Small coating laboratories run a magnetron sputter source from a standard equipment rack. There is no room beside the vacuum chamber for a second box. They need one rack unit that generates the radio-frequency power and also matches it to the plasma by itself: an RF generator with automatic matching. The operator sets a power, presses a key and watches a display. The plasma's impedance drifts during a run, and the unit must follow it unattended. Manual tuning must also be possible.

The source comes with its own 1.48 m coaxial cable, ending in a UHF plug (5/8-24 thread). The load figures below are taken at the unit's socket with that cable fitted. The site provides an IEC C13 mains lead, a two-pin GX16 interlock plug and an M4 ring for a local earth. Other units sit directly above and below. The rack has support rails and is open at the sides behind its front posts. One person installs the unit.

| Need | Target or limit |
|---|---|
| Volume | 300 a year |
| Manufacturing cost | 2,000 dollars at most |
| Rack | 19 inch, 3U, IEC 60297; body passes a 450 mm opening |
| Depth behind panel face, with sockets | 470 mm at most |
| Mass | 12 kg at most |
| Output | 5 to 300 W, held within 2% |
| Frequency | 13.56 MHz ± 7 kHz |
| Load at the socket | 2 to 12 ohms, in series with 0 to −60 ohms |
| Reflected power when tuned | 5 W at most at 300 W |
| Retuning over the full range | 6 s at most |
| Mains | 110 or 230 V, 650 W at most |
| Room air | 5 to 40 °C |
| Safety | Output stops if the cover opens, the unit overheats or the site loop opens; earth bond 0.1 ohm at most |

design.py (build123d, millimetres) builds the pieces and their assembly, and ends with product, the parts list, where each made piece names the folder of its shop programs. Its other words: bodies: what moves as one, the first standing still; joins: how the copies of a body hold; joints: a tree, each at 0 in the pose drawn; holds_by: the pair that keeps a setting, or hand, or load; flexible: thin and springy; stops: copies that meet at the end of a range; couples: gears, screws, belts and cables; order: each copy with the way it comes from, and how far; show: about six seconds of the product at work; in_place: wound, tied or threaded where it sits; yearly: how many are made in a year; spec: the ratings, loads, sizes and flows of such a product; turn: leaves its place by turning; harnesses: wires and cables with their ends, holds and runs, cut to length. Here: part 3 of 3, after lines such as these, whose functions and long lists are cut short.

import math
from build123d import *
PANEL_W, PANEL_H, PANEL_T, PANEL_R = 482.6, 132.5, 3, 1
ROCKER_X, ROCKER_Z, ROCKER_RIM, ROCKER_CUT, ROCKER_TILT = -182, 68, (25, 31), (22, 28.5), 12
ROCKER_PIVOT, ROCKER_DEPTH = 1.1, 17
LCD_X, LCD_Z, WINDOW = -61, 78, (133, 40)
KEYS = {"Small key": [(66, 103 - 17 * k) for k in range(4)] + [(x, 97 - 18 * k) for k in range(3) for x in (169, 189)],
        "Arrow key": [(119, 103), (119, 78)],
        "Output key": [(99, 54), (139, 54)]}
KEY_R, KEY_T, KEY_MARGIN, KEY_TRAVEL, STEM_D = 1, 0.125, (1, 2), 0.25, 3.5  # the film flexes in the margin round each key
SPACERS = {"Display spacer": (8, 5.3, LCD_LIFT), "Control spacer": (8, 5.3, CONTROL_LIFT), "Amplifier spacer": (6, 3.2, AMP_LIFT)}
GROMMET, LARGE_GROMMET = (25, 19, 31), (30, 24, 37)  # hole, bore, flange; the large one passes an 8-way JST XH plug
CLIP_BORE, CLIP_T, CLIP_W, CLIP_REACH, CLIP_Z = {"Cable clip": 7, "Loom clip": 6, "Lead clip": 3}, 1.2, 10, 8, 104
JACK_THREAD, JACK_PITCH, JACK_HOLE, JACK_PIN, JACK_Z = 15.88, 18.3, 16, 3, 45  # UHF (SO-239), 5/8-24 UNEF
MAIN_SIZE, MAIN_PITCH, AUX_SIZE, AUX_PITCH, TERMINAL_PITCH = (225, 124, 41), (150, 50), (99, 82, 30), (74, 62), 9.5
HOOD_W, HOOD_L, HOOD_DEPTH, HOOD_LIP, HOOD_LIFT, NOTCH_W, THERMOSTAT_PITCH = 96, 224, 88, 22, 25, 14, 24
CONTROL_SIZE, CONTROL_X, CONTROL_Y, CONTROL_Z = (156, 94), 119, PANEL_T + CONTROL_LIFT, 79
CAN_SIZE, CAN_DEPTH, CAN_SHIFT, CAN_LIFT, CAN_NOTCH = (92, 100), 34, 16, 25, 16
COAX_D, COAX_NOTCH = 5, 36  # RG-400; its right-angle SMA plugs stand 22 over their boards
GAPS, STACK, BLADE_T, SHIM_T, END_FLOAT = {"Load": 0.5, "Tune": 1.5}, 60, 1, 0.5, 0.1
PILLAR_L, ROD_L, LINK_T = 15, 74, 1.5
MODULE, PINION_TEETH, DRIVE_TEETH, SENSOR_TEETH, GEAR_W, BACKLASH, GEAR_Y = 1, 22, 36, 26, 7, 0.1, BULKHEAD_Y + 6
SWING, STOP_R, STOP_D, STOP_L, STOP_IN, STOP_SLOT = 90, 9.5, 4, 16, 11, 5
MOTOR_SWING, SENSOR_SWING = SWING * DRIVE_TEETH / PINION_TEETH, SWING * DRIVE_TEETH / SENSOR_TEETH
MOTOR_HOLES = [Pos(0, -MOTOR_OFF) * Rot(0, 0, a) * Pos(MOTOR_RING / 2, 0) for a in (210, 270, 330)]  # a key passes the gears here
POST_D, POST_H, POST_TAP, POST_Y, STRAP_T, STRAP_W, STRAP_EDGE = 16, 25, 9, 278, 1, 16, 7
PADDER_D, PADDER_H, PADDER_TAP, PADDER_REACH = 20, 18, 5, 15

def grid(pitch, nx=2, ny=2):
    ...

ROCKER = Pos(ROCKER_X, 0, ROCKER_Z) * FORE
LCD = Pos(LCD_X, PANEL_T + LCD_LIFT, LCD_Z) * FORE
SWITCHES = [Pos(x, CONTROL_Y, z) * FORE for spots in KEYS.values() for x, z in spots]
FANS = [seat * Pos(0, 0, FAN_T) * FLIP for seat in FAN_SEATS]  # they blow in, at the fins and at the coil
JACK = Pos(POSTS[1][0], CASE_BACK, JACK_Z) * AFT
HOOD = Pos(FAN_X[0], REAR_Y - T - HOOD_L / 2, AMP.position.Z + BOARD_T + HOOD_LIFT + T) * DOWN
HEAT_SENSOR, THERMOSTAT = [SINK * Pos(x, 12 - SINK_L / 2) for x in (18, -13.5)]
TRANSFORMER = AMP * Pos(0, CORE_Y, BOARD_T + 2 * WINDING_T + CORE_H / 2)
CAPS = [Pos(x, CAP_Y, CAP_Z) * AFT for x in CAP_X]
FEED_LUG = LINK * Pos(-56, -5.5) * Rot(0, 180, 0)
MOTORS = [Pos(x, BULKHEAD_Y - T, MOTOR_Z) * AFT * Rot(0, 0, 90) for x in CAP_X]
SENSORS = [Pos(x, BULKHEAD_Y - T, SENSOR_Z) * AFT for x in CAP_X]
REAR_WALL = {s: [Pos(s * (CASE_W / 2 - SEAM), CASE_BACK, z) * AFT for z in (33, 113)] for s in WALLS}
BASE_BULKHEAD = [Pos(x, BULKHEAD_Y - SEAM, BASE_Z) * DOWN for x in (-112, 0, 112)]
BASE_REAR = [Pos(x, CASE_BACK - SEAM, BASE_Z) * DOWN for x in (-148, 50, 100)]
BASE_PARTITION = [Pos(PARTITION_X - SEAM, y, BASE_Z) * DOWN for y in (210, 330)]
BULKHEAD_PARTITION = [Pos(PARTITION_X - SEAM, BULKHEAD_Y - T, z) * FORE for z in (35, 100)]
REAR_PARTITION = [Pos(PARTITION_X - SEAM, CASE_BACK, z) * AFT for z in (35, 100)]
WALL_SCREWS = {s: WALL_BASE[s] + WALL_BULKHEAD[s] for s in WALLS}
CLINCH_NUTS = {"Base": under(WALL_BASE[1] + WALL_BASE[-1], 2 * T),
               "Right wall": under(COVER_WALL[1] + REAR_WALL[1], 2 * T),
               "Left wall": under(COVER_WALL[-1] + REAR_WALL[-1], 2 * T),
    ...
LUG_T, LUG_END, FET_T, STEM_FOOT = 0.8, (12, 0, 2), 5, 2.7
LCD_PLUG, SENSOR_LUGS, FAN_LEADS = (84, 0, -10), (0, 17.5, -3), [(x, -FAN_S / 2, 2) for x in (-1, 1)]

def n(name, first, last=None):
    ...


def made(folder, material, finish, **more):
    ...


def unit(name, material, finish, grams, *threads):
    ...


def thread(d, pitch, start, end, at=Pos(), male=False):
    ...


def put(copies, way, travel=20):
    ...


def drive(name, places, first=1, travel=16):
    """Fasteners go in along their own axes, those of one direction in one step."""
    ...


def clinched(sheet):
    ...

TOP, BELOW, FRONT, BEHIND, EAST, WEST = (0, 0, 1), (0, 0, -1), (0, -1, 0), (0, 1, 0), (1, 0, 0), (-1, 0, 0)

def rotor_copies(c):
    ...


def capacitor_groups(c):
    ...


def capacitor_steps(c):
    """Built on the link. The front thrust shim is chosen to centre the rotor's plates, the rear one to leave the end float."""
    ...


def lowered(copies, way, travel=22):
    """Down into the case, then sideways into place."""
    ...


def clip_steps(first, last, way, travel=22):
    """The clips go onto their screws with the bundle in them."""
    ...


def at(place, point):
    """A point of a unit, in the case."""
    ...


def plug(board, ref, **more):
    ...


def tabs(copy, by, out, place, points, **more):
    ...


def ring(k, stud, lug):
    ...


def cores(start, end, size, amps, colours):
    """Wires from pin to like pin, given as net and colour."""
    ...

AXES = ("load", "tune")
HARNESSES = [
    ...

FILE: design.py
    {"name": "Display ribbon", "after": "Panel nut-1",
     "ends": {"display": {"on": "Display-1", "by": "IDC 2x10", "at": at(LCD, LCD_PLUG), "out": BEHIND, "row": BELOW, "exit": WEST},
              "control": plug("Control", "J11", exit=EAST)},
     "runs": [["display", 90, (12, 34, LCD_Z), (36, 44, LCD_Z), (60, 30, CONTROL_Z), "control"]],
     "cables": [{"kind": "ribbon 20-way", "from": "display", "to": "control", "amps": 0.16}]},
    {"name": "Heat sensor lead", "after": "Sink screw-5",
     "ends": {"sensor": {"on": "Heat sensor-1", "by": "lead", "at": at(HEAT_SENSOR, LUG_END), "out": EAST}, "amp": plug("Amplifier", "J4")},
     "runs": [["sensor", 45, (1, 162, 82), "amp"]], "wires": cores("sensor", "amp", "AWG26 PTFE", 0.001, {"TEMPERATURE": "white", "GND": "black"})},
    # The strands of a winding's end are drawn as one wire
    *[{"name": f"{name} winding ends", "after": "@transformer",
       "ends": {"winding": tabs(f"{name} winding-1", "lead", out, TRANSFORMER, [(x, y, z) for x in (-4, 4)]), "board": plug("Amplifier", ref, by="solder", out=TOP)},
       "runs": [["winding", length, "board"]], "wires": cores("winding", "board", f"{mm2} mm2 enamel", amps, dict.fromkeys(nets, "brown"))}
      for name, y, z, out, length, ref, mm2, amps, nets in (("Primary", -22.5, 5, (0, -1, -3), 14, "T1", 4.9, 6, ("DRAIN_A", "DRAIN_B")),
                                                            ("Output", 19, 7.5, (0, 2, -1), 19, "T2", 2.5, 2.5, ("RF_0", "GND")))],
    # 50 ohms, with right-angle SMA plugs: 122 V and 2.5 A at 300 W
    {"name": "RF cable", "after": "Sink screw-1",
     "ends": {"amp": plug("Amplifier", "J5", exit=(3, 1, 0), amps=3), "detector": plug("Detector", "J2", exit=(0, -1, 2), amps=3)},
     "runs": [["amp", 85, (30, 327, 90), "detector"]],
     "cables": [{"kind": "RG-400 coax", "d": COAX_D, "from": "amp", "to": "detector", "amps": 2.5}]},
    {"name": "Feed wire", "after": "Ring terminal-3",
     "ends": {"link": ring(3, "Feed screw-1", FEED_LUG), "detector": plug("Detector", "J3", after="Return nut-1")},
     "runs": [{"via": ["link", 72, (34, 246, 31), (34, 260, 35), (48, 279, 48), "detector"], "dressed": True}],
     "wires": [["RF_OUT", "link.1", "detector.1", "2.5 mm2 PTFE white", 2.5]]},
]
KEY_COPIES = [copy for name, spots in KEYS.items() for copy in n(name, 1, len(spots))]
KEY_COUNT = len(KEY_COPIES)
SHEET, BAR, CASE_FINISH = "aluminium 5052-H32", "aluminium 6061-T6", "aluminium"
ROCKER_UNIT = "two-pole mains rocker switch, 250 V 16 A, snap-in, rim 25 x 31"
LCD_UNIT = "graphic LCD module, 240 x 64 dots, 180 x 65, 5 V 0.8 W"
SWITCH_UNIT = "SMD tactile switch, 6 square, 7 high, 1.6 N"
FAN_UNIT = "high-pressure axial fan 80 x 80 x 25, 12 V 5.8 W, 6800 rpm, 115 m3/h, 150 Pa"
MOTOR_UNIT = "gear motor 37 mm, 12 V, 10 rpm, 1 N m"
SENSOR_UNIT = "position potentiometer 10k linear, 300 degrees, M7 bush, D shaft"
INTERLOCK_UNIT = "two-pin panel connector GX16"
STANDARD = {"Handle screw": "ISO4762 M4x12", "Detector standoff": "STANDOFF M3x8", "Switch screw": "ISO7045 M3x16",
            "Detector screw": "ISO7045 M3x6", "Panel nut": "ISO4032 M3", "Panel washer": "ISO7089 M3", "Clinch nut": "CLINCH M3",
            "Case screw": "ISO7045 M3x8", "Hood screw": "ISO7045 M3x6", "Feedthrough nut": "ISO4032 M4", "Socket screw": "ISO7045 M3x6",
            "Earth stud": "STUD M4x16", "Earth washer": "ISO7089 M4", "Earth nut": "ISO4032 M4", "Main supply screw": "ISO7380 M4x6",
            "Auxiliary supply screw": "ISO7045 M3x4", "Sink screw": "ISO7045 M3x8", "Amplifier screw": "ISO7045 M3x12",
            "Frame screw": "ISO7380 M4x12", "Rotor nut": "ISO4032 M8x1", "Stator rod": f"ROD M4x{ROD_L}", "Pillar screw": "ISO7380 M4x16",
            "Spring screw": "ISO7045 M3x10", "Motor screw": "ISO4762 M3x5", "Set screw": "ISO4026 M4x8",
            "Feed screw": "ISO7380 M4x10", "Feed nut": "ISO4032 M4", "Padder screw": "ISO7380 M4x6",
            "Post screw": "ISO7380 M4x10", "Coil screw": "ISO7380 M4x12", "Return screw": "ISO7380 M4x10",
            "Return nut": "ISO4032 M4", "Clip screw": "ISO7380 M4x10", "Clip washer": "ISO7089 M4", "Clip nut": "ISO4032 M4"}
BRASS = ("Rotor nut", "Stator rod", "Pillar screw", "Spring screw", "Coil screw", "Feed screw", "Feed nut", "Padder screw",
         "Return screw", "Return nut")  # they lie in the RF current

product = {
    "name": "300 W RF generator with automatic matching",
    "yearly": 300,
    "pieces": {
        "Front panel": made("front_panel", SHEET, CASE_FINISH),
        "Overlay": made("overlay", "polyester film", "#b0b1ad plastic", flexible=True),
        "Window": made("window", "acrylic", "clear"),
        "Handle": made("handle", "aluminium 6063-T6", "aluminium"),
        **{name: made(name.lower().replace(" ", "_"), "polyester film", "#7b7f87 plastic", flexible=True) for name in KEYS},
        **{name: made(name.lower().replace(" ", "_"), SHEET, CASE_FINISH) for name in (*CLINCH_NUTS, "Cover", "Amplifier hood", "Detector can")},
        "Heat sink": made("heat_sink", "aluminium 6063-T6", "aluminium"),
        **{f"{name} board": made(f"{name.lower()}_board", "FR4", "green") for name in ("Control", "Amplifier", "Detector")},
        **{f"{name} winding": made(f"{name.lower()}_winding", "copper winding", "copper") for name in ("Primary", "Output")},
        "Capacitor frame": made("capacitor_frame", "G10 laminate", "#b9c48a plastic"),
        "Rotor shaft": made("rotor_shaft", "brass C360", "silver"),
        "Rotor plate": made("rotor_plate", SHEET, "aluminium"),
        "Stator plate": made("stator_plate", SHEET, "aluminium"),
        **{f"{name} {kind} spacer": made(f"{name.lower()}_{kind}_spacer", BAR, "aluminium") for name in GAPS for kind in ("rotor", "stator")},
        "Contact spring": made("contact_spring", "phosphor bronze", "silver"),
        "Coupling": made("coupling", "acetal (POM)", "white plastic"),
        "Sensor gear": made("sensor_gear", "brass C360", "brass"),
        "Motor pinion": made("motor_pinion", "brass C360", "brass"),
        **{name: made(name.lower().replace(" ", "_"), "copper", "silver") for name in ("Coil", "Stator link", "Return strap", "Tune strap", "Output strap")},
        **{name: {"bought": size} | ({"finish": "brass"} if name in BRASS else {}) for name, size in STANDARD.items()},
        **{name: unit("countersunk screw ISO 7046 M3x8, cross recess", "stainless steel", "stainless steel", 0.5, thread(3, 0.5, -1.65, -8, male=True))
           for name in ("Cover screw", "Wall screw", "Inlet screw")},
        **{name: unit(f"flanged weld stud ISO 13918 PT M3 x {length}", "aluminium 5052-H32", "aluminium", 0.3, thread(3, 0.5, 1, length, male=True))
           for name, length in (("Panel stud", 10), ("Display stud", 16))},
        "Mains switch": unit(ROCKER_UNIT, "pa66", "#a59f90 plastic", 10.9),
        "Rocker": unit(ROCKER_UNIT, "pa66", "#b0aa9b plastic", 3.6),
        "Display": unit(LCD_UNIT, "glass-filled epoxy board", "black", 60),
        "Screen": unit(LCD_UNIT, "glass and acrylic light guide", "#38a8ff, lit", 80),
        "Key switch": unit(SWITCH_UNIT, "pa6", "black plastic", 0.25),
        "Switch stem": unit(SWITCH_UNIT, "pom", "grey plastic", 0.06),
        **{name: unit(f"rubber grommet for a {hole} mm hole, {hole} x {bore}, 2 mm panel", "rubber", "black rubber", grams) | {"flexible": True}
           for name, (hole, bore, _), grams in (("Grommet", GROMMET, 3), ("Large grommet", LARGE_GROMMET, 4.2))},
        "Fan": unit(FAN_UNIT, "pbt, glass-filled", "black plastic", 44),
        "Fan rotor": unit(FAN_UNIT, "pbt, glass-filled", "dark grey plastic", 30),
        "Fan guard": unit("wire finger guard for an 80 mm fan, holes 71.5 square", "steel", "chrome", 19),
        "Fan screw": unit("self-tapping fan screw 5 x 10, pan head", "zinc steel", "zinc steel", 2, thread(5, -1.6, 0, -10, male=True)),
        "Mains inlet": unit("IEC appliance inlet C14 with line filter, 10 A, with 5 x 20 fuse T6.3 A, screwed, 6.3 mm tabs", "pa6", "black plastic", 65),
        "Feedthrough capacitor": unit("feedthrough capacitor 10 nF 100 V 10 A, M4", "brass, nickel plated", "nickel", 1.8, thread(4, 0.7, 0, -7, male=True)),
        "RF socket": unit("UHF coaxial connector SO-239, four-hole flange, PTFE insulated", "brass, nickel plated", "nickel", 22,
                          thread(JACK_THREAD, 1.058, 4, 16, male=True)),
        "Interlock socket": unit(INTERLOCK_UNIT, "zinc alloy, nickel plated", "nickel", 12, thread(16, 1, 0, 11.5, male=True)),
        "Interlock nut": unit(INTERLOCK_UNIT, "brass, nickel plated", "nickel", 1.4, thread(16, 1, 0, 2)),
        "Ring terminal": unit("M4 crimp ring terminal, uninsulated", "copper, tinned", "tin", 0.7),
        "Main supply": unit("enclosed power supply 30 V 600 W, 20 A, input 100 to 240 V AC, programmable from zero, current limit, remote on, 225 x 124 x 41",
                            "aluminium", "aluminium", 980, *[thread(4, 0.7, 0, 4, p) for p in grid(MAIN_PITCH)]),
        "Auxiliary supply": unit("enclosed power supply 12 V 50 W, 4.2 A, input 100 to 240 V AC, 99 x 82 x 30", "aluminium", "aluminium", 230,
                                 *[thread(3, 0.5, 0, 2, p) for p in grid(AUX_PITCH)]),
        "Heat sensor": unit("NTC thermistor 10k in an M3 ring lug", "copper, tinned", "tin", 0.8),
        "Thermostat": unit("KSD301 snap disc thermostat, 80 C, opens when hot, gold contacts", "phenolic and aluminium", "black plastic", 6),
        "Transistor": unit("RF power LDMOS transistor, TO-247, 50 V, one of a mirror pair", "epoxy on copper", "black plastic", 6),
        **{name: unit(f"aluminium spacer sleeve {bore} x {d} x {length}", "aluminium", "aluminium", d * length / 100) for name, (d, bore, length) in SPACERS.items()},
        **{name: unit(f"male-female hexagon standoff M3 x {length} + {stud}, 5.5 across flats, brass", "brass", "brass", length / 4.5,
                      thread(3, 0.5, -0.75, -stud, male=True), thread(3, 0.5, length, length - 6))
           for name, length, stud in (("Hood standoff", HOOD_LIFT, 12), ("Can standoff", CAN_LIFT, 6))},
        "Toothed washer": unit("serrated lock washer M4, DIN 6798 A, 4.3 x 8 x 0.5", "zinc steel", "zinc steel", 0.15),
        "Lock washer": unit("spring lock washer M4, DIN 127 B, 4.1 x 7.6 x 0.9", "zinc steel", "zinc steel", 0.2),
        "Small lock washer": unit("spring lock washer M3, DIN 127 B, 3.1 x 6.2 x 0.8", "zinc steel", "zinc steel", 0.1),
        "Rotor shim": unit("shim ring 8 x 14 x 0.5, steel, DIN 988", "steel", "steel", 0.4),
        "Thrust shim": unit("shim ring 6 x 12 x 0.5, steel, DIN 988, chosen in steps of 0.1", "steel", "steel", 0.3),
        "Contact tip": unit("silver-graphite contact tip AgC5, 5 x 1, with a solderable silver back", "fine silver", "silver", 0.17),
        **{name: unit(sold, "ceramic and brass", finish, grams, thread(4, 0.7, 0, tap), thread(4, 0.7, high, high - tap))
           for name, sold, finish, grams, high, tap in (
               ("Coil post", "steatite standoff insulator 16 x 25, brass M4 inserts", "white ceramic", 15, POST_H, POST_TAP),
               ("Padding capacitor", "ceramic RF doorknob capacitor 330 pF 5 kV 8 A, 20 x 18, M4", "brown paint", 22, PADDER_H, PADDER_TAP))},
        "Stop pin": unit("grooved pin ISO 8740 4 x 16", "steel", "steel", 1.5),  # its three ridges, to 4.3, are left off
        **{name: unit(f"nylon P-clip {bore} mm, 10 wide, M4, black", "pa6", "black plastic", (bore + 7) / 20) for name, bore in CLIP_BORE.items()},
        "Cover switch": unit("V3 microswitch with 25 mm roller lever, gold contacts, 30 V 0.1 A", "pbt", "black plastic", 7),
        "Ferrite ring": unit("NiZn ferrite ring core 36 x 23 x 13, permeability 125", "ferrite", "dark grey", 36),
        "Bush": unit("flanged sintered bush 6 x 10 x 10, flange 14 x 2", "sintered bronze SINT-A50, oil-soaked", "bronze", 4.3),
        "Stator pillar": unit("brass hexagon standoff M4, 15 long, tapped through", "brass", "brass", 4.2, thread(4, 0.7, 0, PILLAR_L)),
        "Motor": unit(MOTOR_UNIT, "steel", "zinc steel", 163, *[thread(3, 0.5, 0, -3, p) for p in MOTOR_HOLES]),
        "Motor shaft": unit(MOTOR_UNIT, "steel", "steel", 7),
        "Potentiometer": unit(SENSOR_UNIT, "zinc steel", "zinc steel", 6.5, thread(7, 0.75, 1, 7, male=True)),
        "Potentiometer shaft": unit(SENSOR_UNIT, "aluminium", "aluminium", 1.6),
        "Potentiometer nut": unit(SENSOR_UNIT, "nickel brass", "nickel", 0.8, thread(7, 0.75, 0, 2.5)),
    },
    "bodies": {
        "case": ["Base-1"],
        "rocker": ["Rocker-1"],
        # The film over a stem flexes with it, but is drawn still
        **{f"key {k}": [f"Switch stem-{k}"] for k in range(1, KEY_COUNT + 1)},
        **{f"fan {k}": [f"Fan rotor-{k}"] for k in (1, 2)},
        **{f"{name} motor": [f"Motor shaft-{k}", f"Motor pinion-{k}", f"Set screw-{k}"] for k, name in enumerate(AXES, 1)},
        **{f"{name} rotor": rotor_copies(k - 1) + [f"Coupling-{k}", f"Stop pin-{k}", f"Set screw-{k + 2}"] for k, name in enumerate(AXES, 1)},
        **{f"{name} sensor": [f"Potentiometer shaft-{k}", f"Sensor gear-{k}", f"Set screw-{k + 4}"] for k, name in enumerate(AXES, 1)},
    },
    # Glue is the films' adhesive back, the windings' varnish and the silicone under them. Thread lock on the rotor nuts, set screws,
    # motor screws and pillar screws, and the paste under the transistors and the thermostat, are not listed
    "joins": [
        ["Overlay-1", "Front panel-1", "glue"], ["Window-1", "Overlay-1", "glue"], ["Mains switch-1", "Front panel-1", "snap"],
        ["Output winding-1", "Ferrite ring-1", "glue"], ["Primary winding-1", "Output winding-1", "glue"],
        ["Primary winding-1", "Amplifier board-1", "glue"], ["Output strap-1", "RF socket-1", "solder"],
        *[[copy, "Overlay-1", "glue"] for copy in KEY_COPIES],
        *[[copy, "Rear panel-1", "press"] for copy in n("Earth stud", 1, 2)],
        *[[f"Contact tip-{k}", copy, "solder"] for k, copy in enumerate(n("Rotor shaft", 1, 2) + n("Contact spring", 1, 2), 1)],
        *[[f"Clinch nut-{k}", f"{sheet}-1", "press"] for k, sheet in enumerate([s for s, seats in CLINCH_NUTS.items() for _ in seats], 1)],
        *[[copy, "Front panel-1", "weld"] for copy in n("Display stud", 1, 4) + n("Panel stud", 1, 11)],
        *[[copy, "Partition-1", "press"] for copy in n("Detector standoff", 1, 4)],
        *[[copy, "Control board-1", "solder"] for copy in n("Key switch", 1, KEY_COUNT)],
        *[[copy, "Amplifier board-1", "solder"] for copy in n("Transistor", 1, 2)],
        *[[f"Bush-{k}", f"Capacitor frame-{k}", "press"] for k in range(1, 5)],
        *[[f"Stop pin-{k}", f"Coupling-{k}", "press"] for k in (1, 2)],
    ],
    # The gearboxes' friction holds the rotors, which use 250 of the potentiometers' 300 degrees.
    # The cover switch moves only when the cover is unscrewed, and has no joint
    "joints": [
        {"name": "mains", "type": "hinge", "on": "case", "moves": "rocker", "at": at(ROCKER, (0, 0, ROCKER_PIVOT)), "axis": EAST, "range": [0, 2 * ROCKER_TILT]},
        *[{"name": f"key {k}", "type": "slide", "on": "case", "moves": f"key {k}", "at": p.position, "axis": BEHIND, "range": [0, KEY_TRAVEL]}
          for k, p in enumerate(SWITCHES, 1)],
        *[{"name": f"fan {k}", "type": "hinge", "on": "case", "moves": f"fan {k}", "at": p.position, "axis": BEHIND} for k, p in enumerate(FANS, 1)],
        *[{"name": f"{name} motor", "type": "hinge", "on": "case", "moves": f"{name} motor", "at": MOTORS[k - 1].position, "axis": BEHIND,
           "range": [-MOTOR_SWING, MOTOR_SWING], "holds_by": [f"Motor-{k}", f"Motor shaft-{k}"]} for k, name in enumerate(AXES, 1)],
        *[{"name": name, "type": "hinge", "on": "case", "moves": f"{name} rotor", "at": p.position, "axis": BEHIND,
           "range": [-SWING, SWING]} for name, p in zip(AXES, CAPS)],
        *[{"name": f"{name} sensor", "type": "hinge", "on": "case", "moves": f"{name} sensor", "at": p.position, "axis": BEHIND,
           "range": [-SENSOR_SWING, SENSOR_SWING]} for name, p in zip(AXES, SENSORS)],
    ],
    "stops": [{"joint": name, "at": end, "between": [f"Stop pin-{k}", f"Capacitor frame-{2 * k - 1}"]}
              for k, name in enumerate(AXES, 1) for end in (-SWING, SWING)],
    "couples": [
        *[{"follows": name, "drive": f"{name} motor", "ratio": -PINION_TEETH / DRIVE_TEETH, "between": [f"Coupling-{k}", f"Motor pinion-{k}"]}
          for k, name in enumerate(AXES, 1)],
        *[{"follows": f"{name} sensor", "drive": name, "ratio": -DRIVE_TEETH / SENSOR_TEETH, "between": [f"Sensor gear-{k}", f"Coupling-{k}"]}
          for k, name in enumerate(AXES, 1)],
    ],
    "harnesses": HARNESSES,
    # Motor screws and potentiometer nuts are tightened only once the gears are in mesh
    "order": [
        *capacitor_groups(0), *capacitor_groups(1),
        {"group": "capacitors", "steps": [
            {"put": ["Stator link-1"]}, put("Feed screw-1", FRONT), *[put(copy, BEHIND) for copy in ("Ring terminal-3", "Lock washer-3", "Feed nut-1")],
            put("Padding capacitor-1", BELOW), put("Lock washer-5", TOP), put("Padder screw-1", TOP), *capacitor_steps(0), *capacitor_steps(1)]},
        {"group": "transformer", "steps": [
            {"put": ["Ferrite ring-1"]}, *[{"put": [f"{name} winding-1"], "in_place": "wound"} for name in ("Output", "Primary")]]},
        {"group": "amplifier", "steps": [
            {"put": ["Heat sink-1"]}, put(n("Transistor", 1, 2) + n("Amplifier spacer", 1, 6) + ["Heat sensor-1", "Thermostat-1"], TOP),
            put("Amplifier board-1", TOP), put("@transformer", TOP),
            put(n("Amplifier screw", 1, 4) + n("Hood standoff", 1, 4) + n("Sink screw", 5, 7), TOP)]},
        {"group": "drives", "steps": [
            *clinched("Bulkhead"), put(n("Grommet", 1, 2) + ["Large grommet-1"], BEHIND),
            *[put([f"{piece}-{k}", f"{piece} shaft-{k}"], FRONT, 30) for piece in ("Motor", "Potentiometer") for k in (1, 2)],
            put(n("Motor screw", 1, 6) + n("Potentiometer nut", 1, 2), BEHIND),
            put(n("Sensor gear", 1, 2), BEHIND), put(n("Set screw", 5, 6), TOP), put(n("Motor pinion", 1, 2), BEHIND), put(n("Set screw", 1, 2), TOP),
            put("Cover switch-1", BEHIND), put(n("Switch screw", 1, 2), BEHIND)]},
        {"group": "partition", "steps": [
            *clinched("Partition"), put(n("Detector standoff", 1, 4), WEST),
            put(["Grommet-3", "Detector board-1"] + n("Feedthrough capacitor", 1, 2), EAST), put(n("Feedthrough nut", 1, 2), WEST),
            put(n("Can standoff", 1, 4), EAST)]},
        {"group": "rear", "steps": [
            *clinched("Rear panel"), put("Earth stud-1", BEHIND), put("Earth stud-2", FRONT), put("Interlock socket-1", FRONT),
            *[put(copy, BEHIND) for copy in ("Toothed washer-2", "Earth nut-4", "Earth washer-1", "Earth washer-2",
                                             "Lock washer-4", "Earth nut-3", "Interlock nut-1")],
            *[put([f"Fan-{k}", f"Fan rotor-{k}"], FRONT, 30) for k in (1, 2)], put(n("Fan guard", 1, 2), BEHIND), put(n("Fan screw", 1, 8), BEHIND),
            put(["Mains inlet-1", "RF socket-1"], BEHIND, 70), put(n("Inlet screw", 1, 2) + n("Socket screw", 1, 4), BEHIND),
            *[put(copy, FRONT) for copy in ("Toothed washer-1", "Ring terminal-1", "Lock washer-1", "Earth nut-1", "Output strap-1")]]},
        {"group": "keyboard", "steps": [
            {"put": ["Control board-1"]}, *[put([f"Key switch-{k}", f"Switch stem-{k}"], FRONT) for k in range(1, KEY_COUNT + 1)]]},

        {"group": "front", "steps": [
            {"put": ["Front panel-1"]}, put(n("Display stud", 1, 4) + n("Panel stud", 1, 11), BEHIND),
            put("Overlay-1", FRONT), put(KEY_COPIES, FRONT), put(["Mains switch-1", "Rocker-1"], FRONT, 35),
            put(["Window-1"] + n("Display spacer", 1, 4) + n("Control spacer", 1, 8), BEHIND),
            put(["Display-1", "Screen-1"], BEHIND), put("@keyboard", BEHIND), put(n("Panel nut", 1, 12), BEHIND)]},
        {"group": "right wall", "steps": clinched("Right wall")},
        {"group": "left wall", "steps": clinched("Left wall")},
        {"group": "lid", "steps": [*clinched("Air baffle"), put("Cover-1", TOP), put(n("Cover screw", 1, 3), TOP)]},

        *clinched("Base"),
        put("@drives", TOP, 30), put("@partition", TOP, 130), *drive("Case screw", BASE_BULKHEAD + BASE_PARTITION + BULKHEAD_PARTITION),
        put(["Main supply-1", "Auxiliary supply-1"], TOP, 130), put("@amplifier", TOP, 130),
        put(n("Main supply screw", 1, 4) + n("Auxiliary supply screw", 1, 4) + n("Sink screw", 1, 4), BELOW),
        *clip_steps(4, 6, WEST), *clip_steps(7, 7, BEHIND, 10),
        {"put": ["@capacitors"], "path": [[0, 16, 0], [0, 0, 10], [6, 0, 0], [0, 0, 120]]},
        put(n("Frame screw", 1, 8) + ["Return screw-1", "Padder screw-2"], BELOW), put("Lock washer-6", TOP), put("Return nut-1", TOP),
        lowered(["Detector can-1"], EAST, 35), lowered(n("Detector screw", 1, 4), EAST),
        put(n("Coil post", 1, 2), BEHIND, 30), put(n("Post screw", 1, 2), BELOW),
        put("@rear", BEHIND, 80), *drive("Case screw", BASE_REAR + REAR_PARTITION, 8), *clip_steps(8, 8, FRONT),
        *[lowered([copy], FRONT) for copy in ("Ring terminal-2", "Ring terminal-4", "Lock washer-2", "Earth nut-2")],
        put("@right wall", EAST, 30), put("@left wall", WEST, 30), *drive("Case screw", REAR_WALL[1] + REAR_WALL[-1], 13),
        *drive("Wall screw", WALL_SCREWS[1] + WALL_SCREWS[-1]),
        put("Coil-1", TOP, 100), put(n("Lock washer", 7, 8), TOP), put(n("Coil screw", 1, 2), TOP),
        {"put": ["Amplifier hood-1"], "turn": {"at": at(HOOD, (0, -HOOD_L / 2, 0)), "axis": WEST, "angle": 5}, "path": [[0, -18, 0], [0, 0, 130]]},
        put(n("Hood screw", 1, 4), TOP),
        put("@front", FRONT, 40), put(n("Handle", 1, 2), FRONT),
        *[{"put": copies, "path": [[0, 35, 0], [0, 0, 130]]} for copies in (n("Panel washer", 1, 3), n("Panel nut", 13, 15))],
        *[{"put": n("Handle screw", k, k + 1), "path": [[0, 45, 0], [-20 * side, 0, 0], [0, 0, 130]]} for k, side in ((1, 1), (3, -1))],
        *clip_steps(1, 3, EAST),
        put("@lid", TOP, 130), put(n("Cover screw", 4, 15), TOP),
    ],
    "show": [
        {"move": {"mains": 2 * ROCKER_TILT}, "seconds": 0.3}, {"move": {"mains": 0}, "seconds": 0.4}, {"light": True, "seconds": 0.6},
        *[{"move": {key: depth}, "seconds": 0.25} for key in ("key 11", "key 13") for depth in (KEY_TRAVEL, 0)],
        {"move": {"load motor": -110, "tune motor": 100, "fan 1": 1440, "fan 2": 1440}, "seconds": 1.8, "steady": True},
        {"move": {"load motor": 50, "tune motor": -55, "fan 1": 2880, "fan 2": 2880}, "seconds": 1.8, "steady": True},
    ],
    "spec": {
        "size": [PANEL_W, None, PANEL_H], "grams": 10000, "volts": 230, "watts": 550, "ip": 20, "range_c": [5, 40],
        "mates": [["Front panel-1", "rack 19"], ["RF socket-1", "UHF jack 5/8-24", at(JACK, (0, 0, 16)), BEHIND],
                  ["Mains inlet-1", "IEC 60320 C14"], ["Interlock socket-1", "M16x1"]],
    },
}
